Kick-off: tracked bomb disposal robot

Army and police search teams need a radio-driven tracked robot that one person can carry to the scene on their back. It drives up to a suspect object, looks at it and moves it with an arm and gripper. We sell direct by tender, 150 a year, and the units do their own first-line repairs.

**Carrying and driving**
- 16.5 kg ready to run.
- At most 800 mm long and 450 mm wide when driving.
- 1.5 m/s on the flat, and stairs of 180 mm rise and 280 mm going.
- Its whole weight may come down on one corner.

**Handling**
- Fingertips reach 650 mm from the shoulder.
- 2.3 kg at full stretch, 4.5 kg with the arm bent.
- Objects up to 90 mm wide, lying at any angle, gripped with 90 N.
- Work to the front or either side of a standing robot, on ground sloping up to 15 degrees.
- The operator sees ahead, behind, to both sides and at the gripper.

**Power and safety**
- Three hours at a mean 60 W.
- It runs on the users' issue battery: 28.8 V, 99 Wh, 0.75 kg, 112 x 62 x 71 mm, with a six-contact socket. Packs are changed without opening the electronics.
- If the radio link drops, everything stops within one second and the arm keeps its load up.

**Environment**
- Rain, mud and dust, -20 to +50 °C.

**Money**
- Works cost of 20,000 euros each, and no more than 120,000 euros for all tooling.

We have our own machine shop, electronics bench and assembly hall. Our regular suppliers cover castings, sheet metal, welding, plastics, rubber, gears, springs, circuit boards, heat treatment, plating and printed parts.

---

**Staying upright with the arm out**

I start with the stretched arm, because it decides the footprint. Links of 325 mm to the elbow and 269 mm to the wrist face, plus the gripper, put the load 700 mm from the shoulder. There 2.3 kg makes 22.6 N x 0.70 = 15.8 Nm. I allow 3.8 kg for the arm, halfway out, which adds 13 Nm. The shoulder must carry 29 Nm.

The turret stands 148 mm ahead of the hull's middle, with the axles at ±150 mm. About the front axle, load and arm overturn with 29 Nm, while the remaining 12.7 kg, taken at the hull's middle, restores only 19 Nm. A short robot falls on its nose. A single long track would cure that, but it scrubs over its whole length in every turn, and its 75 mm nose can't mount a 180 mm step.

So I use two short main tracks and four belted extenders outboard of them. Lowered by 15 degrees, an extender's tapered belt lies flat on the ground and moves the support out to 335 mm. Now 42 Nm restores against 18 Nm. Raised by 45 degrees, its idler stands 210 mm high, above the step.

Powered extenders would add four motors and gearboxes to a robot with no mass to spare. Mine are set by hand, in steps of 30 degrees. The price is that the operator chooses the posture before the run. With the front pair raised, the robot falls on its nose when it stretches out a load. So it must take stairs with the front pair lowered and the rear pair raised, up them tail first and down them nose first.

**Corners, tracks and drives**

The whole weight on one idler, 191 mm out, gives 162 N x 0.191 = 31 Nm. I design the lock for 40 Nm. A sprung 5 mm pin drops into the rim of the extender's plate at 42 mm radius, where it carries 950 N, or 48 MPa in shear. The plate swings on the hub adapter, so this moment goes into the hull and not into the drive shaft. A box-section bridge carries the extender's arm outward past the main track.

One sprocket revolution lays down 33 x 13.33 = 440 mm, so 260 rpm gives 1.9 m/s. The stairs slope at 33 degrees and ask 3.1 Nm a side. Turning on concrete asks more, an estimated 5.3 Nm. I buy a 200 W brushless gearmotor with a brake for each side, rated 5.8 Nm with 8 Nm at peak, as a heavier robot or rough ground will ask for more. Each is 107 mm long behind its mounting face, too long for two on one axle, so they sit at opposite corners. A toothed belt inside the hull drives each side's second shaft. Four such motors wouldn't fit, and would add 1.3 kg.

With the weight on one outer sprocket, the shaft's needle bearing sees 162 x 88.5 / 18 = 800 N, against 12 kN static. The ball bearing behind it sees 630 N, against 3.75 kN.

The packs lie in side pods between the wheels, inside the track loops, each behind its own door with two thumb screws. The hull stays shut. An acetal rail under each pod backs the track, so that a kerb loads the hull and not the battery.

**An arm that stays up without power**

Brakes on all the arm's joints would hold the load, but each adds length, weight and a wire pair. I choose single-start worms for turret, shoulder and elbow. Their lead angle is 4.8 degrees, against a friction angle of 5.7 degrees at 0.1. They lock, though the margin is small. Vibration can work them loose, and the gripper's worm is alike, so these three motors and the gripper's need spring brakes, with the length, weight and wires I hoped to save. The gripper's slip ring, its six ways all taken, needs two more.

| Joint | Needs | Rated | Clutch slips |
|---|---|---|---|
| Turret, 15 degree slope | 29 x sin 15 = 7.5 Nm | 10 Nm | 21 Nm |
| Shoulder | 29 Nm | 35 Nm | 42 Nm |
| Elbow | 8.5 + 3.5 = 12 Nm | 16 Nm | 21 Nm |

At about 44% worm efficiency the shoulder takes 35 Nm x 0.31 rad/s / 0.44 = 25 W from a 40 W motor. The elbow takes 15 W from a 22 W one.

A locked worm would break teeth when the arm hits a door frame, so each bronze wheel is gripped between two steel cones under disc springs. Four discs on a 22 mm mean radius give 2 x 0.1 x 4,080 N x 0.022 / sin 25° = 42 Nm. At that torque the worm's thrust is 42 / 0.03 = 1.4 kN, on bearings rated 2.9 kN. The encoders read the output shafts, so a slip loses no position.

The forearm runs beside the upper arm and folds past it. This puts the load 76 mm off the upper arm's plane, so both links are closed boxes.

The wrist can't be a worm without growing fat. It has a 12 W gearmotor with a brake and a 2:1 spur pair, rated 3 Nm. A 45 N object held 50 mm off centre asks 2.3 Nm. In the palm one worm drives two bronze sectors, and parallel links keep the pads square. Each crank gives 5.25 Nm over 52 mm, or 101 N, and the pads open to 100 mm.

**What 150 a year and the tooling budget allow**

Castings for the arm's housings, links and link covers would each need a tool, and their bores would still be machined. I mill them from 6061, with cutter-sized corners and walls mostly 2.5 mm thick. That costs some mass. The tooling money goes where one tool makes many pieces or a deep thin shell:
- filled-nylon sprockets, eight per robot from one mould, and hub caps
- ASA pods, doors and bumpers, with draft
- rubber tracks and belts, moulded over woven cord so that they hardly stretch.

One worm serves all three joints, one wheel serves turret and elbow, and one extender plate serves left and right. Drive shafts and steel pins are turned, hardened and ground; the arm joints' hollow shafts are turned from 7075 aluminium. The gripper's links, the turret's bottom cover and the gaskets are laser-cut. The arm camera's housing is printed.

Motors, bearings, seals, encoders, cameras, radio, slip rings and packs are bought.

**Wires through turning joints**

Power, data and video pass a slip ring in the turret's shaft, so the turret needs no stop. They go on through the 14 mm bores of the shoulder and elbow shafts to driver boards beside the motors. At both joints the bundle lies in a clipped loop that winds and unwinds. A second slip ring feeds the gripper.

**Building and mending**

Hubs, belts, drives, boards and pods go into and onto the tub, and then the lid closes it. The extenders follow, each kept by a nut on its hub, then sprockets and tracks, held by one clip on each shaft. A unit can therefore change a track without touching a bearing. The arm is built and its clutches are set on the bench. It is held 200 mm over the deck while its lead is plugged in, then bolted down with six M5 screws.

**Check against the brief**

- Mass 16.5 kg: missed. I estimate 18.8 kg, 14% over. The milled arm housings, hubs and track supports are to blame. They must shed 2.3 kg, and what the brakes, the carrying gear and the wider stance add; if thinner walls can't give that, I must ask the buyer how much more a carrier may take.
- Carried on the back: missed. The model has only a hand strap on its deck, and needs shoulder straps or a pack frame.
- Size: met with the arm folded back over the hull, 721 mm long with the extenders lowered and 406 mm over the shaft ends.
- Speed: met, 1.9 m/s.
- Stairs: to be tested. With the rear extenders raised, only 485 mm of track lies flat. That is more than one nosing pitch of 333 mm but less than two, so the robot will rock, and the test must show that it doesn't topple.
- Weight on one corner: met at rest, 35 Nm at the estimated mass against the lock's 40 Nm. A drop onto one corner is to be tested.
- Reach: 701 mm by geometry, to be tested. I estimate that the cable loops allow 85 degrees each way at the shoulder and 70 at the elbow, counted from the posture in which they are clipped, with the elbow bent by 94 degrees. The housings would allow 180 and 200 degrees in all, and 717 mm with the arm straight. So the controller stops the shoulder at 63 degrees down and 85 up, and the elbow at 70 each way. The elbow then keeps a bend of 24 degrees, and √(325² + 392² + 2 x 325 x 392 x cos 24°) = 701 mm. Folded within these limits, the arm's elbow stands 465 mm high, and the stairs must be tested that way.
- 2.3 kg stretched: met in torque, subject to the same loop. The torques are reckoned for a straight arm, which is slightly worse.
- 4.5 kg bent: met with the upper arm raised and the forearm sloping down, both at about 45 degrees. The elbow then carries 14 Nm and the shoulder about 31 Nm. With a level forearm the elbow is over its rating. At 16.5 + 3.5 = 20 Nm its clutch is near slipping and dropping the load, so the controller works out the load from the motor currents and joint angles while the arm lifts it, and halts any motion that would take a joint past its rating. With worm friction between 0.08 and 0.12, a reading of 16 Nm means 14 to 18 Nm, still under the clutch's 21 Nm. This is to be tested, with cold grease too.
- Grip and opening: met, 101 N and 100 mm.
- Any angle: met, the wrist turns endlessly, and the forearm can point straight down at the ground 280 mm from the shoulder.
- Work to the sides on 15 degrees: torque met. Balance with the arm stretched level downhill is close, and not shown. About the lower belt's outer edge, 196 mm out, load and arm overturn with 21 Nm, and the other 12.7 kg, taken at axle height, restores the same 21 Nm. The belts must move outward, for which the width limit leaves 22 mm a side, and the result is to be tested. A tilt sensor on the main board lets the controller halt the arm before the robot tips.
- Views: met, with four hull cameras and one on the forearm. A low arm swung across the tail meets the antenna, so the controller still needs a no-go zone there.
- Three hours at 60 W: met on nominal energy, 198 Wh against 180 Wh. Cold packs are to be tested.
- Pack change: met.
- Stop within one second: to be tested. Two relays in series cut the motor supply.
- Load kept up after a stop: missed, as the worms have no brakes behind them. The turret, shoulder and elbow motors have 5 mm free at their tails, and a brake like the wrist motor's takes about 8 mm. Behind the gripper's motor its plug fills the room. I have to work out longer motor bays, a brake output for each motor on the driver boards, and an eight-way slip ring for the gripper. The worms' hold under vibration needs a test too.
- Weather and temperature: to be tested.
- Cost and tooling: not costed. Both must be priced against their limits before release. Milled housings, shared joint parts and the few moulds serve them.

The model that follows doesn't yet have the four brakes, their wiring and slip ring, the means to carry it on the back, the wider stance or the lighter parts, and they hold up its release.

design.py (build123d, millimetres) builds the pieces and their assembly, and ends with product, the parts list, where each made piece names the folder of its shop programs. Its other words: bodies: what moves as one, the first standing still; joins: how the copies of a body hold; joints: a tree, each at 0 in the pose drawn; stops: copies that meet at the end of a range; loops: pins that close a linkage; couples: gears, screws, belts and cables; followers: pushed along until they touch; springs: their two ends; order: each copy with the way it comes from, and how far; show: about six seconds of the product at work; bends: pressed aside as the other moves; yearly: how many are made in a year; spec: the ratings, loads, sizes and flows of such a product; drives: what moves each axis; tools: tool points with their payload; harnesses: wires and cables with their ends, holds and runs, cut to length. Part 1 of 5:

FILE: design.py
"""Back-packable tracked bomb disposal robot: two main tracks, four belted extenders, turret arm with rolling gripper."""
import math
from functools import cache

from build123d import *


# Outlines list (x, y) or (x, y, corner radius). Turned profiles list (diameter, z), or (diameter, z, edge):
# a positive edge is a chamfer, a negative one a radius.

# ---- Fasteners
PITCH = {2: 0.4, 2.5: 0.45, 3: 0.5, 4: 0.7, 5: 0.8, 6: 1}
CLEAR = {2: 2.4, 2.5: 2.9, 3: 3.4, 4: 4.5, 5: 5.5}
CAP_HEAD = {2: 3.8, 2.5: 4.5, 3: 5.5, 4: 7, 5: 8.5}
LEAD_IN = 0.4
N7, M7, K6 = 0.02, 0.01, 0.01  # the seat of a pressed bearing or dowel lies under size, a pressed journal over size
# Medium threadlocker locks screws, worm plugs, knobs and nuts, and seals the threads that run through a wall; it isn't drawn


def ring(diameter, count, first=0):
    """Points on a bolt circle."""
    return [polar(diameter / 2, first + k * 360 / count) for k in range(count)]


def polar(radius, degrees):
    return radius * math.cos(math.radians(degrees)), radius * math.sin(math.radians(degrees))


def four(x, y, x0=0, y0=0):
    return [(x0 + x, y0 + y), (x0 - x, y0 + y), (x0 - x, y0 - y), (x0 + x, y0 - y)]


# ---- Hull
AXLE_X, AXLE_Z = 150, 75
HULL_X, HULL_Y, BELLY_Z, RIM_Z, WALL = 195, 86, 28, 129, 2.5
FLOOR_Z = BELLY_Z + WALL
PAD_Y = 80  # the wall is thicker behind hubs, locks and skids
RIB_X = 63.5  # ribs that take the lid and pod screws
TUB_R, TUB_END_R = 10.5, 18  # inside corners of the milled tub; those at its ends leave the gasket a land behind the screws
FOAM, GASKET_GAP = 3, 2  # closed-cell gaskets, free and squeezed
SPIGOT, SPIGOT_HOLE = (8, 1.6), (8.1, 2)  # across, long: they locate the pods and lock blocks
LID_STOP, BOLT_BOSS_Z = (8, 5, 1.5), 124  # the lid stands on a pad at each screw; the arm's bolts end in blind bosses
COAMING = 4  # it lifts the turret's seal above the worm's bore
VENT_AT = (-40, 48)  # behind the tail bumper
LID_Z, DECK_Z, LID_BOSS_Z = RIM_Z + GASKET_GAP, 134, 125
LID_SCREWS = four(190, 81) + four(RIB_X, 82)
DECK_SEAM_X, SEAM = -130, (2, 0.5)  # wide, deep
STRAP_X, STRAP_HALF, STRAP = -176, 62, (20, 3, 8)  # carrying strap: wide, thick, rise at rest
# The slotted ends of its steel core slide on a post in each cap: pulled, it stands 30 clear over an 80 wide hand
STRAP_TONGUE, STRAP_SLIDE, STRAP_POST = (15, 0.8), 16, 7
STRAP_CAP, STRAP_CAP_T, POST_SHOULDER = (18, -6, 23.5), 0.8, 11  # wide, from and to; the shoulder keeps the core down
BUMPER_SCREWS = four(81, 28, 0, 68)
CHIN_SCREW, CHIN_SEAT, BUMPER_VENT, BUMPER_VENT_D = (0, 38), 24, (0, 60), 10
BUMPER_ROWS = [(0, 86, RIM_Z), (5, 85.9, 126), (15, 76, 102), (27, 64, 48)]  # forward, half width, top
BUMPER_ROOM = [(0, 83.5, 127), (3.6, 83.3, 124.2), (12.7, 74.6, 101), (24.5, 62.8, 47.6)]
END_CAMERA_Z, SIDE_CAMERA_Z = 86, 110.5
CAMERA_FACE, CAMERA_HEAD, PANEL_HOLE = (44, 20), 7, 16.2
POD_X, POD_DEPTH, POD_BEVEL = 73, 62, 6
POD_SCREWS, POD_DRAFT, POD_WALL = four(RIB_X, 36, 0, 76), 0.7, 2.3
GROMMET_AT, GROMMET_HOLE = (28, 114), 8
BATTERY, BATTERY_Z = (112, 62, 71), 64  # BB-2557 military pack: it slides in through the door, socket first
DOCK_AT, DOCK_D = (26, 74), 16  # SC-C-179492 six-contact plug for the pack
DOCK_SCREWS = ring(28, 2)
DOOR, DOOR_LAND, DOOR_VENT_AT = (144, 70), 3.5, (25, 82)
DOOR_FACE = GASKET_GAP + BATTERY[2] + 1 + POD_WALL
DOOR_SCREWS = [(x, BATTERY_Z) for x in (-62.5, 62.5)]
ANTENNA_AT, SWITCH_AT = (-146, 0), (-118, 56)
RADIO_AT, RADIO = (-62, 0), (64, 50, 14)
RADIO_SCREWS = four(26, 29)
BOARD_Z, BOARD_T = 39, 1.6
MAIN_BOARD, MAIN_HOLES = (122, 124), four(46, 54) + [(0, 0)]
DUMP_AT, DUMP, DUMP_SCREWS = (-158, 39, 37), (25, 38, 10), ring(30, 2, 90)  # the braking resistor heats the hull
DRIVE_BOARD, DRIVE_HOLES, DRIVE_BOARD_X = (60, 100), four(22, 44), 95
JOINT_BOARD, JOINT_HOLES = (56, 44), [(-22, -8), (22, 8)]
ANTENNA = [(22, 0, 1), (22, 122), (16, 127), (16, 408), (19, 412), (19, 460, -5)]

# ---- Hubs; z runs outward from the robot's middle plane
HEX_AF, HEX_FROM, HEX_TO, SHAFT_END, CLIP_Z, CLIP_HOLE = 12, 116, 196.5, 203, 198.3, 3
HUB_BEARINGS, HUB_SEAL_Z, HUB_CLIP_Z = (82, 99), 112.3, 80.9  # a 6202 that locates the shaft, an NA4902 and a 15 x 21 x 3 seal
COUPLING_Z, DRIVE_TANG = (51.5, 64.5), 5  # Oldham disc between the crossed tangs of motor and shaft
COUPLING, COUPLING_SLOT = [(22, z, 0.5) for z in COUPLING_Z], (DRIVE_TANG + 0.1, DRIVE_TANG + 0.2)  # slot: wide, deep
DRIVE_SHAFT = [(11.98, COUPLING_Z[1] - DRIVE_TANG, 0.5), (11.98, 78), (15 + K6, 78, 0.8), (15 + K6, HUB_CLIP_Z), (14.3, HUB_CLIP_Z), (14.3, 82), (15 + K6, 82),
               (15 + K6, 93), (18, 93), (18, 99), (15 + K6, 99), (15 + K6, HEX_FROM - 0.4),
               (13.4, HEX_FROM), (13.4, HEX_TO - 1), (11.95, HEX_TO), (11.95, SHAFT_END, 1)]
KEY, KEY_Z, KEY_SEAT = (4, 10), 72.5, 3.5  # DIN 6885 key in a 12 mm shaft
INNER_BELT_Z, PULLEY_TEETH, HTD = 71.5, 24, 5
DRIVE_FACE, DRIVE_BOLTS, BRACKET_Z, BRACKET_FEET = 49, ring(35, 4, 45), (41, 53), 14
DRIVE_MOTOR_D, DRIVE_BRAKE_D = 48, 37
PLATE_Z, NUT_SEAT = (91, 99), 99.1  # the nut seats on the adapter and leaves the plate free to swing
ADAPTER = [(39.96, 82, 0.5), (39.96, HULL_Y), (63, HULL_Y, 0.4), (63, PLATE_Z[0], 0.4), (39.92, PLATE_Z[0]), (39.92, NUT_SEAT, 0.3),
           (33.6, NUT_SEAT), (33.6, 101.5), (36, 101.5), (36, 108, 1), (33, 108), (33, 115.5, 0.5)]  # M36 x 1.5
RING_GROOVE_D, RING_GROOVE_Z = 29.2, (HUB_BEARINGS[1] - 1.3, HUB_BEARINGS[1])  # for the SB 28 snap ring behind the needle bearing
ADAPTER_BORE = [(35 - M7, 82, 0.4), (35 - M7, 93), (28 - N7, 93, 0.4), (28 - N7, RING_GROOVE_Z[0]), *[(RING_GROOVE_D, z) for z in RING_GROOVE_Z],
                (28 - N7, RING_GROOVE_Z[1]), (28 - N7, 112), (21, 112), (21, 115.5, 0.4)]
ADAPTER_SCREWS = ring(50, 4)
HUB_O_RING, HUB_GROOVE = (40, 1.5), (2, 1.15)  # ring: bore, cord; groove: wide, deep
HUB_NUT, HUB_NUT_BORE, SPANNER_HOLES = [(50, 0, 0.5), (50, 8, 0.5)], [(36, 0), (36, 8)], ring(43, 4)

# ---- Extender locks: a sprung pin above each hub drops into the rim of the plate
LOCK_STEPS, LOCK_HOLE, LOCK_LIFT, INDEX_R, DRAIN_R = (-45, -15, 15, 45), 5.1, 5.5, 42, 31
INDEX_ANGLES = [side * (90 - step) for side in (1, -1) for step in LOCK_STEPS]  # both sides: one plate serves left and right
LOCK_FOOT, LOCK_HALF, LOCK_TALL, LOCK_ROOM, LOCK_Z = INDEX_R + 0.5, 15.5, 23.5, 21, sum(PLATE_Z) / 2
LOCK_SPIGOT, LOCK_SEAT = (0, LOCK_FOOT + 5.5), HULL_Y + 6
LOCK_SCREWS = [(x, LOCK_SPIGOT[1]) for x in (-10, 10)]
LOCK_SPRING, LOCK_SPRING_Z = (0.6, 6.5, 6, 18), 8  # wire, outside, coils, free length: 5 N engaged, 10 N pulled
LOCK_PIN = [(5, -LOCK_LIFT, 0.8), (5, 0), (6.9, 0, 0.3), (6.9, LOCK_SPRING_Z), (4.9, LOCK_SPRING_Z), (4.9, LOCK_ROOM - LOCK_LIFT), (4, LOCK_ROOM - LOCK_LIFT),
            (4, LOCK_TALL), (2.3, LOCK_TALL), (2.3, LOCK_TALL + 1.2), (3, LOCK_TALL + 1.2), (3, LOCK_TALL + 6.5, 0.4)]  # M3 for the knob

# ---- Tracks
TRACK_PITCH, SPROCKET_TEETH, CLEAT_EVERY = 40 / 3, 33, 3
CORD_R = SPROCKET_TEETH * TRACK_PITCH / (2 * math.pi)
DRUM_R, BACK_R, TOOTH_R, SPROCKET_HALF = 68.5, 72, 65, 17
TRACK_Y, TRACK_W, BELT_Y, BELT_W = 128, 50, 176, 40
TRACK_TOOTH_W, BELT_TOOTH_W = 32, 18
HORN_R, HORN_W, GROOVE_W = 62, 4, 4.8  # each tooth has a guide horn that runs in the sprocket's groove
CORD_T, CORD_COVER = 0.8, 1.5  # a woven band on the cord line carries the pull; rubber closes over one of its edges
SKID_X, SKID_HALF, SKID_W, SKID_TOP = 79, 95, 20, 22.5  # a rail backs each lower run, and guides its horns
SKID_SOLE, SKID_GROOVE = AXLE_Z - TOOTH_R + 0.3, (5, AXLE_Z - HORN_R + 0.6)
SKID_ARM_T, SKID_SCREW_Z, SKID_SEAT = 10, (41, 55), 18
ROLLER_D, ROLLER_LIFT, SLIDER_T, SLIDER_SCREWS = 26, 18, 9, [(SKID_X, 106), (SKID_X, 117)]  # lifted, it takes up 3 mm of track
ROLLER_AT, ROLLER_SEAT, ROLLER_GAP = (88, AXLE_Z + DRUM_R - ROLLER_D / 2), TRACK_Y - TRACK_W / 2 - HULL_Y, TRACK_TOOTH_W / 2 + 0.6
ROLLER = [(ROLLER_D, -24.8, 0.5), (ROLLER_D, -ROLLER_GAP, 0.5), (12, -ROLLER_GAP), (12, ROLLER_GAP), (ROLLER_D, ROLLER_GAP, 0.5), (ROLLER_D, 24.8, 0.5)]
ROLLER_BORE = [(8.2, -24.8, 0.4), (8.2, 24.8, 0.4)]
SPROCKET_HUB, HEX_HOLE = (-12, 23.9), HEX_AF + 0.15
DROOP, BELT_TEETH = 15, 51
IDLER_U = (BELT_TEETH - SPROCKET_TEETH) * TRACK_PITCH / (2 * polar(1, DROOP)[0] - polar(1, DROOP)[1] * math.radians(180 - 2 * DROOP))
IDLER_DROP = polar(IDLER_U, DROOP)[1]
IDLER_D, IDLER_WAIST, IDLER_GAP = round(2 * (DRUM_R - IDLER_DROP), 2), 24, BELT_TOOTH_W / 2 + 0.4
IDLER = [(IDLER_D, -13, 0.5), (IDLER_D, -IDLER_GAP, 0.5), (IDLER_WAIST, -IDLER_GAP), (IDLER_WAIST, IDLER_GAP), (IDLER_D, IDLER_GAP, 0.5), (IDLER_D, 13, 0.5)]
IDLER_BORE = [(15.94, -13, 0.4), (15.94, -8), (13, -8), (13, 8), (15.94, 8), (15.94, 13, 0.4)]  # two 688 bearings
IDLER_AXLE = [(7.98, -21.5, 0.4), (7.98, -20), (7, -20), (7, -19.05), (7.98, -19.05), (7.98, 19), (11, 19), (11, 20.5, 0.4)]
FORK = [(12, -63, 1), (12, -30), (9.4, -30), (9.4, -27), (45, -27), (45, 11)]  # M12 shank; the head is milled from the collar
ARM_U, ARM_Z, ARM_HALF = (77, 154), (164, 192), (27, 14)
ARM_STEP = (114, 178)  # behind this u, the inner face steps back to this z
BRIDGE, BRIDGE_U, BRIDGE_Z = (40, 30, 2, 4), 100, (97, 184)  # box section: long, high, wall, radius
BRIDGE_BOLTS, BRIDGE_BOLT_Z = [(BRIDGE_U - 12, 0), (BRIDGE_U + 12, 0)], 187
FORK_GAP, FORK_SCREW_U, FORK_FLAT = (14, -22), 146, (-58, -38)
FORK_TRAVEL = (ARM_U[1] + 6 - IDLER_U - FORK[3][1], FORK_SCREW_U - 2 - IDLER_U - FORK_FLAT[0])  # from the nut's face to the end of the flat
HUB_CAP_Z, HUB_CAP_D = 188, 135

# ---- Worm joints. In a joint's frame z is its axis, toward the output; the worm lies along x below it
MODULE, WORM_D, WHEEL_FACE, BACKLASH = 1.5, 18, 11, 0.15
SMALL_WHEEL, LARGE_WHEEL = 30, 40
CASE_RIM, COVER_ROOM, COVER_TOP, SHELF, CASE_FLOOR, CASE_FACE = -18, -23.5, -26, 3, 17, 20
BOSS_D, BOSS_TOP, FLANGE_FACE = 51, 35.5, 42
POCKET_R, DEEP_POCKET_R, EDGE_R = 4.5, 5.3, 4
WORM_SEAT, PLUG_FACE, MOTOR_FACE, MOUNT_T = 25, -31, 43, 8
WORM_BORE = [(18, WORM_SEAT + 4), (22 - N7, WORM_SEAT), (23, 1.2 - WORM_SEAT), (24, -WORM_SEAT - 0.5), (25, PLUG_FACE)]
WORM = [(10 + K6, -25, 0.5), (10 + K6, -19), (13.5, -19), (13.5, -12), (21, -12, 1), (21, 12, 1), (13.5, 12), (13.5, 19), (10 + K6, 19), (10 + K6, 34, 0.5)]
TANG, TANG_SLOT = 3, (3.2, 28)  # the motor shaft's tang drives a slot in the worm's tail
WORM_PLUG = [(21.6, 0), (21.6, 1), (24, 1, 0.6), (24, 11, 1)]  # M24 x 1
WORM_PLUG_BORE = [(17, 0), (17, 1.5)]
CLAMP_GAP = 0.4  # under a bearing cap or retainer: it still clamps a pair of rings that is 0.24 under width
JOINT_BEARINGS = (CASE_FLOOR - CLAMP_GAP, CASE_FLOOR - CLAMP_GAP + 14)
TAIL_END, SPIGOT_END = -16, 44
SHAFT_TAIL = [(19.96, TAIL_END, 0.6), (19.96, 7.8), (25, 7.8, 0.5)]  # M20 x 1 at its end
JOINT_SHAFT = SHAFT_TAIL + [(25, JOINT_BEARINGS[1]), (28, JOINT_BEARINGS[1]), (28, 36), (47, 36, 0.4), (47, FLANGE_FACE, 0.4), (19.96, FLANGE_FACE),
                            (19.96, SPIGOT_END, 0.5)]
JOINT_SHAFT_BORE = [(14, TAIL_END, 0.8), (14, SPIGOT_END, 0.8)]
CABLE_BUSH, CABLE_BUSH_BORE = [(14.1, -6, 0.5), (14.1, 0), (18, 0), (18, 1, 0.4)], [(10.5, -6, -1), (10.5, 1, -3)]  # a trumpet in each mouth
CABLE_CLIP, CLIP_WALL, CLIP_REACH = (4.5, 7), 1, 7  # screwed P-clips hold the bus on both sides of a joint: bore, wide
CLUTCH_FACE, CLUTCH_LUGS, KEYWAY, KEYWAY_FLOOR, LUG_PLAY = -7.5, 4, 4, 8.2, 0.2
ENCODER_D, ENCODER_Z = 46, (-CLUTCH_FACE, 4 - CLUTCH_FACE)
CONE_R, CONE_ANGLE, CONE_Z = {SMALL_WHEEL: 15, LARGE_WHEEL: 22}, 25, (0.7, WHEEL_FACE / 2)  # two hard, keyed cones grip each wheel: mean radius, half angle, from and to
CONE_FLANGE, CONE_FLANGE_Z = {SMALL_WHEEL: 40, LARGE_WHEEL: 48}, CONE_Z[1] + 0.5  # it seats the disc springs
# The cones run in the worm's grease: slip torque = 2 x 0.1 x force x radius / sin 25 degrees. Each clutch is run in, and its nut then set to that torque.
# Nested soft discs of 1.02 kN each work on the flat of their curve: three slip at 21 N m, and the shoulder's four at 42.
# The shoulder still holds 35 N m when each cone's seat has worn by 0.075 mm, and the rated load at 0.11 mm.
DISC_SPRING, CLUTCH_DISCS = (1, 1.33), {SMALL_WHEEL: 3, LARGE_WHEEL: 4}  # thick, high as fitted
FLANGE_BOLTS = ring(37, 6)
RETAINER_SCREWS = ring(43.5, 3, 90)
READER_ANGLE, READER_SCREWS = 10, [(41.5, -3.5), (41.5, 3.5)]
SMALL_MOTOR, LARGE_MOTOR = (26, 72, 20, 3), (32, 81, 26, 3)  # across, long, bolt circle, thread
HAND_MOTOR, BRAKED_MOTOR = (22, 66, 17, 2), (22, 74, 17, 2)
MOUNT_EARS = (5, 12)  # screws beyond the motor's side

# ---- Turret
TURRET_X, TURRET_Z, TURRET_TURN = 148, 125, -5
TURRET_R, TURRET_TAIL, TURRET_TOP, TURRET_RIM = 47.5, 130, 33, -23
TURRET_FLANGE, TURRET_FOOT = (-45, 146, 61), (DECK_Z + COAMING - TURRET_Z, 17)
TURRET_FLOOR, TURRET_BEARINGS = 14.5, (17, 31)
# A slip ring in the shaft passes the arm's bus, so that no wire twists. A forked tube holds its stem to the cover, and shields the leads
SLEW_RING_D, SLEW_RING_Z, SLEW_STEM_D, SLEW_STEM_Z = 22, (23, 51), 7.8, (14, 31)
RING_STAY = [(11, TURRET_RIM - 2, 0.4), (11, SLEW_RING_Z[0] - 1, 0.4)]
RING_STAY_BORE, STAY_FORK = [(SLEW_STEM_D + 0.2, z, edge) for _, z, edge in RING_STAY], (6, -3)  # fork: wide, up to
TURRET_BOLTS = [(x, y) for x in (-35, 45, 125) for y in (-54.5, 54.5)]
TURRET_CAP_SCREWS = [polar(37.5, a) for a in (60, 120, 240, 300)]
TURRET_COVER_SCREWS = [(-23, 22), (25, -15), (125, -42.5), (125, 42.5)]
TURRET_BOARD_AT = (88, 14, 23)
TURRET_SHAFT = SHAFT_TAIL + [(25, TURRET_BEARINGS[0] + 0.3), (50, TURRET_BEARINGS[0] + 0.3, 0.5), (50, TURRET_BEARINGS[1]), (55, TURRET_BEARINGS[1]),
                             (55, 38.5, 0.4), (26.96, 38.5), (26.96, 40.5, 0.5)]
TURRET_SHAFT_BORE = [(14, TAIL_END, 0.8), (14, SLEW_RING_Z[0]), (SLEW_RING_D + 0.1, SLEW_RING_Z[0]), (SLEW_RING_D + 0.1, 40.5, 0.5)]
CAP_Z = (TURRET_TOP + CLAMP_GAP, 38)  # the cap stands on the bearing's outer ring by its spigot
TURRET_CAP = [(68.96, TURRET_BEARINGS[1], 0.3), (68.96, CAP_Z[0]), (85, CAP_Z[0], 0.3), (85, CAP_Z[1], 0.8)]
TURRET_CAP_BORE = [(59, TURRET_BEARINGS[1], 0.3), (59, TURRET_TOP), (63, TURRET_TOP), (63, CAP_Z[1], 0.4)]
CAP_O_RING, CAP_PILOT, CAP_PILOT_Z = (65, 1.5), 69, TURRET_BEARINGS[1] - 1.2  # the O-ring lies round the bearing, under the spigot
TURRET_COLLAR = [(40, ENCODER_Z[1]), (48, TURRET_FLOOR + 0.5), (54.5, TURRET_FLOOR + 0.5, 0.3), (54.5, TURRET_BEARINGS[0], 0.3)]
TURRET_COLLAR_BORE = [(25.1, ENCODER_Z[1], 0.3), (25.1, TURRET_BEARINGS[0], 0.3)]
JOINT_SPACER, JOINT_SPACER_BORE = [[(d, ENCODER_Z[1], 0.3), (d, JOINT_BEARINGS[0], 0.3)] for d in (28.6, 25.1)]

# ---- Shoulder housing
SHOULDER_Z, SHOULDER_R, SHOULDER_HALF, SHOULDER_FOOT = 227, 47, 24, 63.5
UPPER_Y = 45  # the shoulder worm's plane, left of the turret axis
SHOULDER_WEB = (FLANGE_FACE - UPPER_Y, 2)
SHOULDER_CLIP_AT = (-27.5, 0, 9)
DOME = [(86, 0, 0.3), (86, 6, -2), (70, 11, -3), (66, 26, -8)]
DOME_BORE = [(62, 0, 0.4), (62, 17), (52, 23.5)]
DOME_SCREWS = ring(78, 4, 45)

# ---- Upper arm: x along its long leg, z toward the robot's right
UPPER_RISE, DOG_LEG = 42, 28
ELBOW_AT, ELBOW_WORM_TURN = (323, 33), 172
LEG = Plane((0, 0, 0), (*polar(1, DOG_LEG), 0), (0, 0, 1))
HEAD = Plane((*ELBOW_AT, COVER_TOP + CASE_FACE), (*polar(1, ELBOW_WORM_TURN), 0), (0, 0, -1))
UPPER_TOP, UPPER_UNDER, UPPER_END = 63, 4.5, 358
NEAR_SEAM, FAR_SEAM = 131, 146
SHIN, SHIN_SEAM = [(24, -58.5, 10), (114, -65, 4.5)], (-10, 80, 3)  # the short leg's front face, and the seam along it: from, to, z
GREASE_PORT = (12.5, -47.5)  # over the shoulder's worm; its plug lies flush, as the shoulder housing passes over it
UPPER_BOARD_AT = (175, 37, -16)
ELBOW_COLLAR = [(68, 20, 1.5), (68, 24), (66, 24), (66, 26), (68, 26), (68, 30, 0.6), (64, 30), (64, 41.2, 1)]
ELBOW_COLLAR_BORE = [(BOSS_D + 0.08, 20, 0.5), (BOSS_D + 0.08, 27), (59, 27), (59, 41.2, 0.3)]

# ---- Forearm: x along the wrist axis
FOREARM_FALL, FOREARM_HALF, FOREARM_RIM, FOREARM_END, FOREARM_TOP, FOREARM_WAIST = 46, 28, -20, 244, 27, 23
FOREARM = [(-30, 30, 29), (-30, -30, 29), (116, -34, 6), (124, -48, 6), (214, -48, 14), (FOREARM_END, -29, 5), (FOREARM_END, FOREARM_TOP, 5),
           (120, FOREARM_TOP, 6), (113, FOREARM_WAIST, 6), (34, FOREARM_WAIST, 20), (8, 30, 29)]
FOREARM_SEAM, BACK_SEAM_X = 230, 67
FOREARM_RECESS, PURGE_PORT = (150, 214, 18, 6, 1), (107, -12)  # recess: from, to, height, wide, deep
FOREARM_SCREWS = [(32, -26.3), (32, 18.7), (124, 21.5), (120.5, -30), (224.5, 22.8), (224, -36.5)]
FOREARM_BOARD_AT, FOREARM_CLIP_AT = (85, -4.5, 18), (31, -5, 11)
ELBOW_CAP = [(36, -8, 1), (36, -2.5), (33.6, -2.5), (33.6, 0), (50, 0, 0.4), (50, 24, -6)]  # M36 x 1.5
ELBOW_CAP_BORE = [(29, -8, 1), (29, 21)]
ARM_CAMERA_X, ARM_CAMERA_Y, ARM_CAMERA_D = (139, 223), 47.2, 41
ARM_CAMERA_SCREWS, LENS_BARREL = (134, 234), (30, 7)
ARM_CAMERA_PORT, CAMERA_GROMMET = 152, (9, 6)  # the lead's grommet: hole, bore

# ---- Wrist; z runs along the forearm from its end face
WRIST_TEETH, PINION_TEETH, WRIST_GEAR_Z, WRIST_MOTOR_Z = 40, 20, (-37.5, -30.5), -42  # module 1
WRIST_CENTRES = (WRIST_TEETH + PINION_TEETH) / 2
WRIST_CHEEKS = (4, 12, 15)  # from the motor's face: the pinion runs between the motor's cheek and a bearing plate
WRIST_MOUNT_FOOT, WRIST_MOUNT_BED, WRIST_MOUNT_HEEL, WRIST_MOUNT_SCREWS = 18, 11.7, -7, (-3.5, 8)
PINION_PLATE_SCREWS = [(-(WRIST_MOUNT_FOOT + WRIST_MOUNT_BED) / 2, y) for y in (-5.5, 5.5)]
PINION_SEAT = 9.99  # M7 for the miniature bearing
WRIST_RING_Z, WRIST_READER_Z, WRIST_READER_SCREWS = (-50, -46), 22, ring(14, 2)
BARREL = [(44.96, -2, 0.4), (44.96, 0), (59, 0, 1), (59, 9), (48, 18)]
BARREL_BORE = [(42, -2, 0.3), (42, 12), (40, 12), (40, 18, 0.4)]
BARREL_SCREWS = ring(51, 4, 45)
WRIST_FLANGE, WRIST_FACE = 45, 25
SPINDLE = [(27.98, -62, 0.5), (27.98, -21), (30, -21, 0.5), (30, -3.6), (28.6, -3.6), (28.6, -2), (30, -2), (30, 12), (32, 12), (32, 18.5),
           (WRIST_FLANGE, 18.5, 0.4), (WRIST_FLANGE, WRIST_FACE, 0.4)]
SPINDLE_BORE = [(23, -62, 0.5), (23, 20), (10, 20), (10, WRIST_FACE)]
WRIST_BOLTS, WRIST_DOWELS = ring(38, 4, 45), ring(38, 2)
SPINDLE_PLUG, SPINDLE_PLUG_BORE = [(26, -63.5, 0.3), (26, -62), (23.08, -62), (23.08, -58, 0.5)], [(5.9, -63.5, 0.3), (5.9, -58)]
WRIST_GEAR = [(42, WRIST_GEAR_Z[0]), (42, WRIST_GEAR_Z[1]), (37, WRIST_GEAR_Z[1]), (37, -21, 0.4)]
WRIST_GEAR_BORE = [(28, WRIST_GEAR_Z[0], 0.4), (28, -21, 0.4)]
HAND_SHAFT, SHAFT_FLAT = 6, 2  # the gearmotors' shaft, and its flat from the axis
GEAR_SCREW_Z, SPINDLE_FLAT = -25, 13.3
SLIP_RING_Z, SLIP_RING_D, SLIP_CLIP_REACH = -76, 12.5, 14

# ---- Gripper; z from the wrist flange, x the way the fingers open
GRIP_TEETH, GRIP_FACE, SECTOR_TEETH, SECTOR_HUB = 20, 10, 7, 14  # two sectors on one worm, in a closed palm
CRANK_AT, KNUCKLE = ((MODULE * GRIP_TEETH + WORM_D) / 2, 21.5), (13.5, -9)
FOLLOWER_AT = (CRANK_AT[0] + KNUCKLE[0], CRANK_AT[1] + KNUCKLE[1])
LINK, LINK_T, FINGER_T, PAD_FACE, OPENING = 52, 2.5, 8, 16, 100
WRIST_ROLL, FINGER_SWING = 10, 11
FINGER_RANGE = [math.degrees(math.asin((PAD_FACE + gap / 2 - CRANK_AT[0]) / LINK)) - FINGER_SWING for gap in (0, OPENING)]
LINK_BUSH, CRANK_BUSH, CRANK_SQUARE, DOWEL_HOLE, DRIVE_PIN = 5.5, 10, 6, 2.5 - N7, 3
DRIVE_PIN_TURN = 22  # from the crank link
SECTOR_PIN_TURN = 90 - 90 / GRIP_TEETH  # a quarter pitch off square: turned over, the same sector meshes on the worm's other side
PALM_X, PALM_Y, PALM_SLOT, PALM_TOP, PALM_ROOM, WORM_BRIDGE_T = 42.5, 9.3, 5.3, 39.5, 34, 5
LINK_Y, GRIP_SEAT = PALM_Y + 0.1, 20  # the links' inner face; the worm bearings' outer face from the mesh
PIN_Y = LINK_Y + LINK_T + 0.1
GRIP_WORM = [(10 + K6, -GRIP_SEAT, 0.5), (10 + K6, -14), (13.5, -14), (13.5, -9), (21, -9, 1), (21, 9, 1), (13.5, 9), (13.5, 14), (10 + K6, 14),
             (10 + K6, GRIP_SEAT, 0.5)]
GRIP_SLOT = (TANG_SLOT[0], 6 - GRIP_SEAT)  # the slot for the motor's tang: wide, floor
NOSE_SCREWS = ring(31, 2, 90)
FINGER = [(-7, -2, 4), (13.5, -17, 4), (21.5, -9, 4), (9, 16, 30), (-5, 43, 20), (-13, 50), (-13, 16, 2), (-6, 8, 4)]
KNUCKLE_END = 6
CRANK_SHAFT = [(5.9, -14.2, 0.3), (5.9, -12.8), (5, -12.8), (5, -PIN_Y), (7.97, -PIN_Y, 0.3), (7.97, PIN_Y, 0.3), (5, PIN_Y), (5, 12.8), (5.9, 12.8), (5.9, 14.2, 0.3)]
FINGER_PIN = [(3.96, -14, 0.3), (3.96, -12.7), (3.2, -12.7), (3.2, -PIN_Y), (3.96, -PIN_Y), (3.96, PIN_Y), (7, PIN_Y), (7, 13.4, 0.4)]


# ======== Sketches and features
def corners(points, closed=True):
    """The lines (a, b) and arcs (a, middle, b, radius) of an outline; a third number rounds a corner, a negative one chamfers it."""
    nodes = []
    for k, (x, y, *edge) in enumerate(points):
        p = Vector(x, y)
        if not edge or not edge[0]:
            nodes.append((p, None, p, 0))
            continue
        a, b = [(Vector(*points[i % len(points)][:2]) - p).normalized() for i in (k - 1, k + 1)]
        r, half = edge[0], math.acos(a.dot(b)) / 2
        back = r / math.tan(half) if r > 0 else -r
        nodes.append((p + a * back, p + (a + b).normalized() * (r / math.sin(half) - r) if r > 0 else None, p + b * back, r))
    path = []
    for k, (start, middle, end, r) in enumerate(nodes):
        if r:
            path.append((start, middle, end, r) if r > 0 else (start, end))
        onward = nodes[(k + 1) % len(nodes)][0]
        if (closed or k < len(nodes) - 1) and (onward - end).length > 1e-6:
            path.append((end, onward))
    return path


def outline(points):
    if sum(a[0] * b[1] - a[1] * b[0] for a, b in zip(points, [*points[1:], points[0]])) < 0:
        points = points[::-1]
    with BuildSketch() as sketch:
        with BuildLine():
            for edge in corners(points):
                Line(*edge) if len(edge) == 2 else ThreePointArc(*edge[:3])
        make_face()
    return sketch.sketch


def rect(x0, x1, y0, y1, r=0):
    return outline([(x0, y0, r), (x1, y0, r), (x1, y1, r), (x0, y1, r)])


def oblong(long, wide, r=0, at=(0, 0)):
    return rect(at[0] - long / 2, at[0] + long / 2, at[1] - wide / 2, at[1] + wide / 2, r)


def disc(diameter, points=((0, 0),), bore=0):
    with BuildSketch() as sketch:
        with Locations(*points):
            Circle(diameter / 2)
            if bore:
                Circle(bore / 2, mode=Mode.SUBTRACT)
    return sketch.sketch


def hexagon(flats):
    return outline(ring(flats / math.cos(math.pi / 6), 6))


def around(shape, count):
    with BuildSketch() as sketch:
        with PolarLocations(0, count):
            add(shape)
    return sketch.sketch


def pad(sketch, z0, z1, plane=Plane.XY, mode=Mode.ADD):
    extrude(plane.offset(z0) * sketch, amount=z1 - z0, dir=plane.z_dir, mode=mode)


def pocket(sketch, z0, z1, plane=Plane.XY):
    pad(sketch, z0, z1, plane, Mode.SUBTRACT)


def drafted(sketch, z0, z1, degrees, mode=Mode.ADD):
    """A pad that narrows from z0 toward z1."""
    extrude(Plane.XY.offset(z0) * sketch, amount=z1 - z0, taper=degrees, mode=mode)


def half_section(outer, bore=()):
    """A turned piece's half section as an outline in (radius, z)."""
    out, inner = [[(d / 2, z, -sum(edge)) for d, z, *edge in side] for side in (outer, bore)]
    low, high = out[0][1], out[-1][1]
    if not inner:
        return [(0, low), *out, (0, high)]
    return [*out, *([(0, high), (0, inner[-1][1])] if inner[-1][1] < high else []), *inner[::-1]]


def turned(outer, bore=(), plane=Plane.XY, mode=Mode.ADD):
    revolve(plane * (Plane.XZ * outline(half_section(outer, bore))), Axis(plane.origin, plane.z_dir), mode=mode)


def face(origin, normal, x=(1, 0, 0)):
    return Plane(origin, x, normal)


def spots(plane, points, z=0, way=1):
    """A plane at each point, z above the given plane; way -1 turns them over."""
    return [Plane(plane.from_local_coords((x, y, z)), plane.x_dir, plane.z_dir * way) for x, y in points]


def tapped(mouths, size, depth, blind=True):
    """Threads at their major diameter; the tap drill of a blind one runs three pitches on."""
    with Locations(*mouths):
        Cylinder(size / 2, depth, align=(Align.CENTER, Align.CENTER, Align.MAX), mode=Mode.SUBTRACT)
        if blind:
            Cylinder((size - PITCH[size]) / 2, depth + 3 * PITCH[size], align=(Align.CENTER, Align.CENTER, Align.MAX), mode=Mode.SUBTRACT)


def countersunk(mouths, size, depth):
    head = 2.24 * size + 0.1
    for mouth in mouths:
        turned([(CLEAR[size], -depth), (CLEAR[size], (CLEAR[size] - head) / 2), (head, 0)], plane=mouth, mode=Mode.SUBTRACT)


def seat(mouth, diameter, depth):
    """A bore with a lead-in."""
    turned([(diameter, -depth), (diameter, -LEAD_IN), (diameter + 2 * LEAD_IN, 0)], plane=mouth, mode=Mode.SUBTRACT)


def under(plane, z):
    return spots(plane, [(0, 0)], z, -1)[0]


def half_tooth(module, teeth, backlash, r, shift=0):
    """Half the angle that an involute tooth of 20 degrees takes at radius r; shift: how far the hob stands off."""
    pitch, pressure = module * teeth / 2, math.radians(20)
    angle = math.acos(min(pitch * math.cos(pressure) / r, 1))
    thick = math.pi * module / 2 + 2 * shift * math.tan(pressure) - backlash
    return math.degrees(thick / (2 * pitch) + math.tan(pressure) - pressure - math.tan(angle) + angle)


def gear_outline(module, teeth, backlash):
    """Involute teeth, one of them on +x."""
    pitch = module * teeth / 2
    base, root, tip = polar(pitch, 20)[0], pitch - 1.25 * module, pitch + module

    def half(r):
        return half_tooth(module, teeth, backlash, r)

    foot = max(base, root)
    with BuildSketch() as sketch:
        with BuildLine():
            for k in range(teeth):
                at = k * 360 / teeth
                for side in (-1, 1):
                    ThreePointArc(*[polar(r, at + side * half(r)) for r in (foot, (foot + tip) / 2, tip)])
                    if foot > root:
                        Line(polar(root, at + side * half(root)), polar(foot, at + side * half(foot)))
                Line(polar(tip, at - half(tip)), polar(tip, at + half(tip)))
                Line(polar(root, at + half(root)), polar(root, at + 360 / teeth - half(root)))
        make_face()
    return sketch.sketch


def worm_groove(module, pitch_d):
    """One turn of a single right-hand groove of 20 degrees, from +x at z = 0."""
    lead, slope = math.pi * module, math.tan(math.radians(20))
    flank = [(pitch_d / 2 + h, lead / 4 + h * slope) for h in (-1.25 * module, 1.15 * module)]
    with BuildPart() as groove:
        sweep(Plane.XZ * outline(flank + [(r, -z) for r, z in flank[::-1]]), Edge.make_helix(lead, lead, pitch_d / 2), is_frenet=True)
    return groove.part


def loop_point(s, out, radius, centres, slope):
    """The point s along a belt's cord line, from behind its first wheel over the top, and out beyond that line."""
    run, drop = polar(centres, slope)
    small = radius - drop
    first, second = radius * math.radians(90 + slope), small * math.radians(90 - slope)
    half = first + run + second
    s = (s + half) % (2 * half) - half
    if abs(s) < first:
        x, y = polar(radius + out, 180 - math.degrees(abs(s) / radius))
    elif abs(s) < first + run:
        x, y = [a + b for a, b in zip(polar(radius + out, 90 - slope), polar(abs(s) - first, -slope))]
    else:
        x, y = polar(small + out, math.degrees((half - abs(s)) / small))
        x += centres
    return x, math.copysign(y, s)


def loop_outline(radius, centres, slope):
    small = radius - polar(centres, slope)[1]
    (ax, ay), (bx, by) = polar(radius, 90 - slope), polar(small, 90 - slope)
    with BuildSketch() as sketch:
        with BuildLine():
            ThreePointArc((ax, ay), (-radius, 0), (ax, -ay))
            Line((ax, -ay), (centres + bx, -by))
            ThreePointArc((centres + bx, -by), (centres + small, 0), (centres + bx, by))
            Line((centres + bx, by), (ax, ay))
        make_face()
    return sketch.sketch


def loop_lugs(stations, flank, radius, centres, slope):
    """Teeth or cleats along a belt; flank: (half width, height over the cord line) at foot and tip."""
    shape = flank + [(-w, h) for w, h in flank[::-1]]
    return Sketch([outline([loop_point(s + w, h, radius, centres, slope) for w, h in shape]).face() for s in stations])


def plain_turned(outer, bore=()):
    with BuildPart() as part:
        turned(outer, bore)
    return part.part


# ======== Hull
CORNERS = {"front left": (1, 1), "front right": (1, -1), "rear left": (-1, 1), "rear right": (-1, -1)}
HUBS = [face((e * AXLE_X, 0, AXLE_Z), (0, s, 0), (e, 0, 0)) for e, s in CORNERS.values()]
DRIVEN = (0, 3)  # the two motors lie on opposite corners
ENDS = [face((e * HULL_X, 0, 0), (e, 0, 0), (0, e, 0)) for e in (1, -1)]
SIDES = [face((0, s * HULL_Y, 0), (0, s, 0), (-s, 0, 0)) for s in (1, -1)]
DRIVE_BOARDS = [face((e * DRIVE_BOARD_X, 0, BOARD_Z), (0, 0, 1), (e, 0, 0)) for e in (1, -1)]
LOCKS = [face(h.origin, h.z_dir, (-h.z_dir.Y, 0, 0)) for h in HUBS]  # y is up
DUMP_SEAT = face(DUMP_AT, (0, 0, 1))
SKID_SCREWS = [(x, z) for x in (-SKID_X, SKID_X) for z in SKID_SCREW_Z]
STRAP_SCREWS = [(STRAP_X, y) for y in (-STRAP_HALF, STRAP_HALF)]
BRACKET_SCREWS = [(e * AXLE_X + dx, e * sum(BRACKET_Z) / 2) for e in (1, -1) for dx in (-BRACKET_FEET, BRACKET_FEET)]
TURRET = face((TURRET_X, 0, TURRET_Z), (0, 0, 1), (-1, 0, 0))


def tub_room():
    x, y = HULL_X - WALL, HULL_Y - WALL
    quarter = [(RIB_X - 15, y, TUB_R), (RIB_X - 4, 77, 3), (RIB_X + 3, 77, 3), (RIB_X + 9, PAD_Y, TUB_R), (SKID_X + 4, PAD_Y, 3), (SKID_X + 10, y, TUB_R),
               (114, y, TUB_R), (120, PAD_Y, 3), (x, PAD_Y, TUB_END_R)]
    half = quarter + [(a, -b, r) for a, b, r in quarter[::-1]]
    return outline(half + [(-a, -b, r) for a, b, r in half])


def wall_boss(wall, crest, r):
    """A boss that stands out along x from a wall, with a cutter's radius at its foot."""
    side = [(wall + math.copysign(1, wall - crest), 14), (wall, 14), (wall, 9, r), (crest, 3, 3)]
    return outline(side + [(x, -y, *edge) for x, y, *edge in side[::-1]])


def make_hull_tub():
    with BuildPart() as tub:
        pad(oblong(2 * HULL_X, 2 * HULL_Y, 3), BELLY_Z, RIM_Z)
        pocket(tub_room(), FLOOR_Z, RIM_Z)
        pad(oblong(*DUMP[:2], 6), FLOOR_Z - DUMP_AT[2], 0, DUMP_SEAT)
        tapped(spots(DUMP_SEAT, DUMP_SCREWS), 3, 5.8)
        for board, holes in [(Plane.XY.offset(BOARD_Z), MAIN_HOLES)] + [(b, DRIVE_HOLES) for b in DRIVE_BOARDS]:
            pad(disc(6.5, holes), FLOOR_Z - BOARD_Z, 0, board)
            tapped(spots(board, holes), 3, 6)
        for hub in HUBS:  # the step in each pilot holds the inner bearing in
            seat(hub.offset(HULL_Y), 40, HULL_Y - HUB_BEARINGS[0])
            pocket(disc(25), PAD_Y, HULL_Y, hub)
            tapped(spots(hub, ADAPTER_SCREWS, HULL_Y), 4, HULL_Y - PAD_Y + 3, blind=False)
        for lock in LOCKS:
            pocket(disc(SPIGOT_HOLE[0], [LOCK_SPIGOT]), HULL_Y - SPIGOT_HOLE[1], HULL_Y, lock)
            tapped(spots(lock, LOCK_SCREWS, HULL_Y), 4, 9, blind=False)
        pad(around(wall_boss(HULL_X - WALL, HULL_X - 6.5, TUB_R), 2), FLOOR_Z, CHIN_SCREW[1] + 5)
        for end in ENDS:
            tapped(spots(end, [CHIN_SCREW]), 3, 7, blind=False)
            pocket(disc(PANEL_HOLE, [(0, END_CAMERA_Z)]), -WALL, 0, end)
            tapped(spots(end, BUMPER_SCREWS), 3, 6.5)
        pocket(disc(12.2, [VENT_AT]), -WALL, 0, ENDS[1])
        for side in SIDES:
            pocket(disc(GROMMET_HOLE, [GROMMET_AT]), -WALL, 0, side)
            pocket(disc(DOCK_D + 0.2, [DOCK_AT]), -WALL, 0, side)
            countersunk(spots(spots(side, [DOCK_AT])[0], DOCK_SCREWS), 3, WALL)
            pocket(disc(SPIGOT_HOLE[0], POD_SCREWS[:2]), -SPIGOT_HOLE[1], 0, side)
            tapped(spots(side, POD_SCREWS + SKID_SCREWS + SLIDER_SCREWS), 4, 9, blind=False)
        pocket(disc(CLEAR[4], BRACKET_SCREWS), BELLY_Z, FLOOR_Z)
        tapped(spots(Plane.XY, LID_SCREWS, RIM_Z), 4, 9.5)
    return tub.part


def turret_well(gap):
    """The part of the turret housing that hangs through the deck."""
    return rect(PLUG_FACE - 5 * bool(gap) - gap, TURRET_TAIL + gap, -TURRET_R - gap, TURRET_R + gap, 3 + gap)


def turret_flange():
    return rect(*TURRET_FLANGE[:2], -TURRET_FLANGE[2], TURRET_FLANGE[2], 8)


def lid_stops(gap=0, out=0):
    """They lie outboard of the screws, so that the gasket's land is nowhere narrower than the wall."""
    long, wide, r = LID_STOP
    return Sketch([oblong(long + 2 * gap, wide + 2 * gap + out, r + gap, (x, y + math.copysign(1 + out / 2, y))).face() for x, y in LID_SCREWS])


def make_deck_lid():
    radio = [(RADIO_AT[0] + x, y) for x, y in RADIO_SCREWS]
    with BuildPart() as lid:
        pad(oblong(2 * HULL_X, 2 * HULL_Y, 3), LID_Z, DECK_Z)
        pad(turret_flange(), DECK_Z - TURRET_Z, TURRET_FOOT[0], TURRET)
        pad(disc(10, TURRET_BOLTS), BOLT_BOSS_Z - TURRET_Z, LID_Z - TURRET_Z, TURRET)
        pad(disc(9, radio + STRAP_SCREWS), LID_BOSS_Z, LID_Z)
        pad(lid_stops(), RIM_Z, LID_Z)
        pocket(turret_well(0.5), LID_Z - TURRET_Z, TURRET_FOOT[0], TURRET)
        pocket(turret_well(3.7), TURRET_FOOT[0] - GASKET_GAP, TURRET_FOOT[0], TURRET)  # rebate for the turret's gasket
        pocket(oblong(SEAM[0], 2 * HULL_Y, 0, (DECK_SEAM_X, 0)), DECK_Z - SEAM[1], DECK_Z)
        tapped(spots(TURRET, TURRET_BOLTS, TURRET_FOOT[0]), 5, 9.3)
        tapped(spots(Plane.XY, STRAP_SCREWS, DECK_Z), 4, 5.4)
        tapped(spots(Plane.XY, radio, LID_BOSS_Z, -1), 3, 5.5)
        pocket(disc(CLEAR[4], LID_SCREWS) + disc(12.2, [ANTENNA_AT]) + disc(PANEL_HOLE, [SWITCH_AT]), RIM_Z, DECK_Z)
    return lid.part


def make_lid_gasket():  # self-adhesive, on the lid
    with BuildPart() as gasket:
        pad(oblong(2 * HULL_X, 2 * HULL_Y, 3) - oblong(2 * HULL_X - 12, 2 * HULL_Y - 20, 10), 0, FOAM)
        pocket(lid_stops(0.1, 10) + disc(CLEAR[4], LID_SCREWS), 0, FOAM)  # it passes inboard of the screws
    return gasket.part


def make_turret_gasket():
    with BuildPart() as gasket:
        pad(turret_well(3.5) - turret_well(0.5), 0, FOAM)
    return gasket.part


def make_pod_gasket():  # its wide ends also cushion the battery
    with BuildPart() as gasket:
        pad(rect(-POD_X, POD_X, BELLY_Z, RIM_Z, 4.5), 0, FOAM)
        pocket(rect(-46, 46, BELLY_Z + 6, RIM_Z - 6, 4) + disc(12.4, POD_SCREWS), 0, FOAM)
    return gasket.part


def camera_window(grow, height=0):
    return oblong(CAMERA_FACE[0] + 2 * grow, CAMERA_FACE[1] + 2 * grow, 8 + grow, (0, height))


def make_bumper():
    skin, inside = [[Plane.XY.offset(z) * rect(-half, half, bottom + z / 50, top, r) for z, half, top in rows]
                    for rows, bottom, r in ((BUMPER_ROWS, BELLY_Z, 7), (BUMPER_ROOM, FLOOR_Z, 5))]
    *wells, chin = spots(Plane.XY, BUMPER_SCREWS + [CHIN_SCREW])
    with BuildPart() as room:
        loft(inside, ruled=True)
        loft([camera_window(3.5, END_CAMERA_Z), Plane.XY.offset(28) * camera_window(12.5, END_CAMERA_Z)], mode=Mode.SUBTRACT)
        for well in wells:
            turned([(9.6, 0), (10.6, 28)], plane=well, mode=Mode.SUBTRACT)
        turned([(8, 0), (9, 28)], plane=chin, mode=Mode.SUBTRACT)
    with BuildPart() as bumper:
        loft(skin, ruled=True)
        add(room.part, mode=Mode.SUBTRACT)
        loft([camera_window(1, END_CAMERA_Z), Plane.XY.offset(28) * camera_window(10, END_CAMERA_Z)], mode=Mode.SUBTRACT)
        for well in wells:
            turned([(CLEAR[3], 0), (CLEAR[3], 3), (6.2, 3), (7.1, 28)], plane=well, mode=Mode.SUBTRACT)
        turned([(CLEAR[3] - 0.1, 0), (3.75, CHIN_SEAT), (6.2, CHIN_SEAT), (6.4, 28)], plane=chin, mode=Mode.SUBTRACT)
        pocket(disc(BUMPER_VENT_D, [BUMPER_VENT]), 0, 28)
    return bumper.part


def battery_mouth():
    return oblong(BATTERY[0] + 1, BATTERY[1] + 0.4, 2, (0, BATTERY_Z))


def door_outline(inset=0):
    return oblong(DOOR[0] - 2 * inset, DOOR[1] - 2 * inset, 4.5 - inset, (0, BATTERY_Z))


def make_battery_pod():
    def body(inset):
        top, out, bevel = RIM_Z - inset, POD_DEPTH - inset, POD_BEVEL - 0.6 * inset
        with BuildPart() as block:
            drafted(rect(inset - POD_X, POD_X - inset, BELLY_Z + inset, top, 4.5 - inset), GASKET_GAP, out, POD_DRAFT)
            pocket(outline([(top, out - bevel), (top, out), (top - bevel, out)]), -POD_X, POD_X, Plane.YZ)
        return block.part

    outside, inside, seat_z = body(0), body(POD_WALL), POD_DEPTH - CAMERA_HEAD
    with BuildPart() as pod:
        add(outside)
        add(inside, mode=Mode.SUBTRACT)
        for x in (-40, 40):  # ribs guide the pack
            for low, high in ((BELLY_Z, BATTERY_Z - BATTERY[1] / 2 - 0.2), (BATTERY_Z + BATTERY[1] / 2 + 0.2, RIM_Z)):
                drafted(rect(x - 1.1, x + 1.1, low, high), POD_DEPTH - POD_WALL, FOAM + 3, 0.55)
        for x, y in POD_SCREWS:  # webs tie the screw wells to the end walls
            drafted(oblong(POD_X - RIB_X, 9, 0, (math.copysign(POD_X + RIB_X, x) / 2, y)), POD_DEPTH - POD_WALL, FOAM, 0.55)
        drafted(disc(10.6, DOOR_SCREWS), POD_DEPTH - POD_WALL, POD_DEPTH - 11, 1)
        add(outside, mode=Mode.INTERSECT)
        pad(disc(SPIGOT[0] - 0.1, POD_SCREWS[:2]), -SPIGOT[1], 0)  # on the upper wells only, so that it seats one way up
        for well in spots(Plane.XY, POD_SCREWS):  # the screw wells stand on the hull
            turned([(12.2, 0), (13.4, POD_DEPTH - 1)], plane=well)
            turned([(CLEAR[4], -SPIGOT[1]), (CLEAR[4], 3), (8, 3), (9.2, POD_DEPTH)], plane=well, mode=Mode.SUBTRACT)
        pocket(battery_mouth(), POD_DEPTH - POD_WALL, POD_DEPTH)
        pocket(disc(5, DOOR_SCREWS), POD_DEPTH - 9, POD_DEPTH)
        drafted(camera_window(2.6, SIDE_CAMERA_Z), POD_DEPTH - 2, seat_z - WALL, 1)
        drafted(camera_window(0.5, SIDE_CAMERA_Z), POD_DEPTH, seat_z, 1, Mode.SUBTRACT)
        pocket(disc(PANEL_HOLE, [(0, SIDE_CAMERA_Z)]), seat_z - WALL, seat_z)
    return pod.part

def make_battery_door():
    rim, inside = POD_DEPTH + GASKET_GAP, DOOR_FACE - POD_WALL
    with BuildPart() as door:
        drafted(door_outline(), rim, DOOR_FACE, 1)
        fillet(door.edges().group_by(Axis.Z)[-1], 2)
        drafted(door_outline(POD_WALL), rim, inside, 1, Mode.SUBTRACT)
        for x in (-50, 50):  # these hold the pack on its plug
            pad(oblong(2, 50, 0, (x, BATTERY_Z)), inside - 1, inside)
        for post in spots(Plane.XY, DOOR_SCREWS):  # the posts stand on the pod, and house the screws' retainers
            turned([(11, POD_DEPTH), (11.4, inside)], [(8, POD_DEPTH), (7.6, inside)], post)
        pocket(disc(CLEAR[4], DOOR_SCREWS + [DOOR_VENT_AT]), inside, DOOR_FACE)
    return door.part


def make_door_gasket():  # self-adhesive, on the pod
    with BuildPart() as gasket:
        pad(door_outline() - door_outline(DOOR_LAND), 0, FOAM)
    return gasket.part


def make_drive_bracket():
    foot = AXLE_Z - FLOOR_Z
    with BuildPart() as bracket:
        pad(outline([(-24, -24, 23), (24, -24, 23), (24, 8, 20), (19, foot), (-19, foot), (-24, 8, 20)]), *BRACKET_Z)
        seat(under(Plane.XY, BRACKET_Z[0]), 42.5, DRIVE_FACE - BRACKET_Z[0])
        pocket(disc(28) + disc(12, [(0, 33)]), *BRACKET_Z)
        countersunk(spots(Plane.XY, DRIVE_BOLTS, BRACKET_Z[1]), 3, 4)
        tapped([face((x, foot, sum(BRACKET_Z) / 2), (0, 1, 0)) for x in (-BRACKET_FEET, BRACKET_FEET)], 4, 9)
    return bracket.part


def bare_board(size, holes, hole):
    with BuildPart() as board:
        pad(oblong(*size, 3), 0, BOARD_T)
        pocket(disc(hole, holes), 0, BOARD_T)
    return board.part


def make_main_board():
    return bare_board(MAIN_BOARD, MAIN_HOLES, 3.2)


def make_drive_board():
    return bare_board(DRIVE_BOARD, DRIVE_HOLES, 3.2)


def make_joint_board():
    return bare_board(JOINT_BOARD, JOINT_HOLES, 2.7)


def make_wrist_board():  # the joint board, fitted for lower currents and a brake
    return bare_board(JOINT_BOARD, JOINT_HOLES, 2.7)


# ======== Running gear
def make_drive_shaft():
    with BuildPart() as shaft:
        turned(DRIVE_SHAFT)
        pocket(disc(20) - hexagon(HEX_AF), HEX_FROM, SHAFT_END, turn(Plane.XY, 30))
        pocket(oblong(*KEY, KEY[0] / 2, (0, KEY_Z)), KEY_SEAT, 7, Plane.YZ)
        pocket(disc(CLIP_HOLE, [(0, CLIP_Z)]), -8, 8, Plane.YZ)
        pocket(disc(14) - oblong(16, DRIVE_TANG), DRIVE_SHAFT[0][1], COUPLING_Z[1] + 0.2)
    return shaft.part


def make_coupling_disc():
    (low, high), (wide, deep) = COUPLING_Z, COUPLING_SLOT
    with BuildPart() as coupling:
        turned(COUPLING)
        pocket(oblong(wide, 24), low, low + deep)
        pocket(oblong(24, wide), high - deep, high)
    return coupling.part


def make_hub_adapter():
    with BuildPart() as adapter:
        turned(ADAPTER, ADAPTER_BORE)
        pocket(disc(HUB_O_RING[0] + 2 * HUB_GROOVE[0], bore=HUB_O_RING[0]), HULL_Y, HULL_Y + HUB_GROOVE[1])
        countersunk(spots(Plane.XY, ADAPTER_SCREWS, PLATE_Z[0]), 4, PLATE_Z[0] - HULL_Y)
    return adapter.part


def make_extender_nut():
    with BuildPart() as nut:
        turned(HUB_NUT, HUB_NUT_BORE)
        pocket(disc(3.2, SPANNER_HOLES), 0, HUB_NUT[1][1])
    return nut.part


def make_lock_block():
    side = [(LOCK_HALF, LOCK_FOOT), (LOCK_HALF, LOCK_FOOT + 11, 3), (6.5, LOCK_FOOT + 11, 3.2), (6.5, LOCK_FOOT + LOCK_TALL, 1)]
    foot = face((0, LOCK_FOOT, LOCK_Z), (0, -1, 0))
    with BuildPart() as block:
        pad(outline(side + [(-x, *rest) for x, *rest in side[::-1]]), HULL_Y, LOCK_Z + 6)
        pad(disc(SPIGOT[0], [LOCK_SPIGOT]), HULL_Y - SPIGOT[1], HULL_Y)
        pocket(disc(CLEAR[4], LOCK_SCREWS), HULL_Y, LOCK_SEAT)
        pocket(disc(7.5, LOCK_SCREWS), LOCK_SEAT, LOCK_Z + 6)
        seat(foot, 7, LOCK_ROOM)
        pocket(disc(4.2), -LOCK_TALL, 0, foot)
    return block.part


def make_lock_spring():
    wire, outside = LOCK_SPRING[:2]
    return make_ring(outside - 2 * wire, outside, 0, LOCK_ROOM - LOCK_SPRING_Z)


def make_lock_pin():
    return plain_turned(LOCK_PIN)


def bridge_socket():
    return oblong(BRIDGE[0] + 0.2, BRIDGE[1] + 0.2, BRIDGE[3] + 0.1, (BRIDGE_U, 0))


def make_extender_plate():  # its arm meets the lock block at the top of the swing, and its horn at the bottom
    cos, sin = polar(1, LOCK_STEPS[-1])
    half, notch, horn = LOCK_FOOT * cos - LOCK_HALF * sin, LOCK_HALF / cos, 45
    with BuildPart() as plate:
        with BuildSketch(Plane.XY.offset(PLATE_Z[0])):
            Circle(INDEX_R)
            add(outline([(0, -half), (124, -half, 7), (124, half, 7), (0, half)]))
            add(outline([(-notch, 0), (-horn, (horn - notch) * cos / sin, 1), (-horn, (notch - horn) * cos / sin, 1)]))
            fillet([v for v in vertices() if abs(math.hypot(v.X, v.Y) - INDEX_R) < 0.01], 3.2)
        extrude(amount=PLATE_Z[1] - PLATE_Z[0])
        seat(under(Plane.XY, PLATE_Z[0]), 40, PLATE_Z[1] - PLATE_Z[0])
        pocket(disc(11, [polar(DRAIN_R, a) for a in INDEX_ANGLES + [165, 195]]) + disc(18, [(38, 0), (64, 0)]), *PLATE_Z)
        for angle in INDEX_ANGLES:  # each opens into a cross hole, through which the pin pushes dirt out
            pocket(disc(LOCK_HOLE), DRAIN_R, INDEX_R, face((0, 0, LOCK_Z), (*polar(1, angle), 0), (0, 0, 1)))
        pocket(bridge_socket(), BRIDGE_Z[0], PLATE_Z[1])
        tapped(spots(Plane.XY, BRIDGE_BOLTS, BRIDGE_Z[0]), 5, BRIDGE_Z[0] - PLATE_Z[0], blind=False)
    return plate.part


def make_extender_bridge():
    long, high, wall, r = BRIDGE
    with BuildPart() as bridge:
        pad(oblong(long, high, r) - oblong(long - 2 * wall, high - 2 * wall, r - wall), *BRIDGE_Z)
    return bridge.part


def make_extender_arm():
    (root, tip), (wide, narrow) = ARM_U, ARM_HALF
    with BuildPart() as arm:
        pad(outline([(root, -wide, 9), (tip, -narrow, 7), (tip, narrow, 7), (root, wide, 9)]), *ARM_Z)
        fillet(arm.edges().group_by(Axis.Z)[-1], 6)
        pocket(bridge_socket(), ARM_Z[0], BRIDGE_Z[1])
        pocket(rect(root, ARM_STEP[0], -wide, wide), ARM_Z[0], ARM_STEP[1])
        pocket(disc(CLEAR[5], BRIDGE_BOLTS), BRIDGE_Z[1], BRIDGE_BOLT_Z)
        pocket(disc(9.5, BRIDGE_BOLTS), BRIDGE_BOLT_Z, ARM_Z[1])
        seat(face((tip, 0, BELT_Y), (1, 0, 0), (0, 1, 0)), 12.1, 30)
        tapped(spots(Plane.XY, [(FORK_SCREW_U, 0)], ARM_Z[0], -1), 4, BELT_Y - ARM_Z[0], blind=False)
    return arm.part


def make_tensioner_fork():
    with BuildPart() as fork:
        turned(FORK)
        pocket(disc(50) - oblong(38, 22), -27, 11)
        pocket(rect(-20, 20, -5, 20) - outline([(-11, -30), (11, -30), (11, 11, 11), (-11, 11, 11)]), -20, 20, Plane.YZ)
        pocket(rect(-FORK_GAP[0], FORK_GAP[0], FORK_GAP[1], 20, 5), -12, 12, Plane.XZ)
        pocket(disc(8), -20, 20, Plane.YZ)
        pocket(rect(-7, 7, *FORK_FLAT), -7, -4.5, Plane.YZ)  # flat for the locking screw
    return fork.part


def make_idler():
    return plain_turned(IDLER, IDLER_BORE)


def make_idler_axle():
    return plain_turned(IDLER_AXLE)
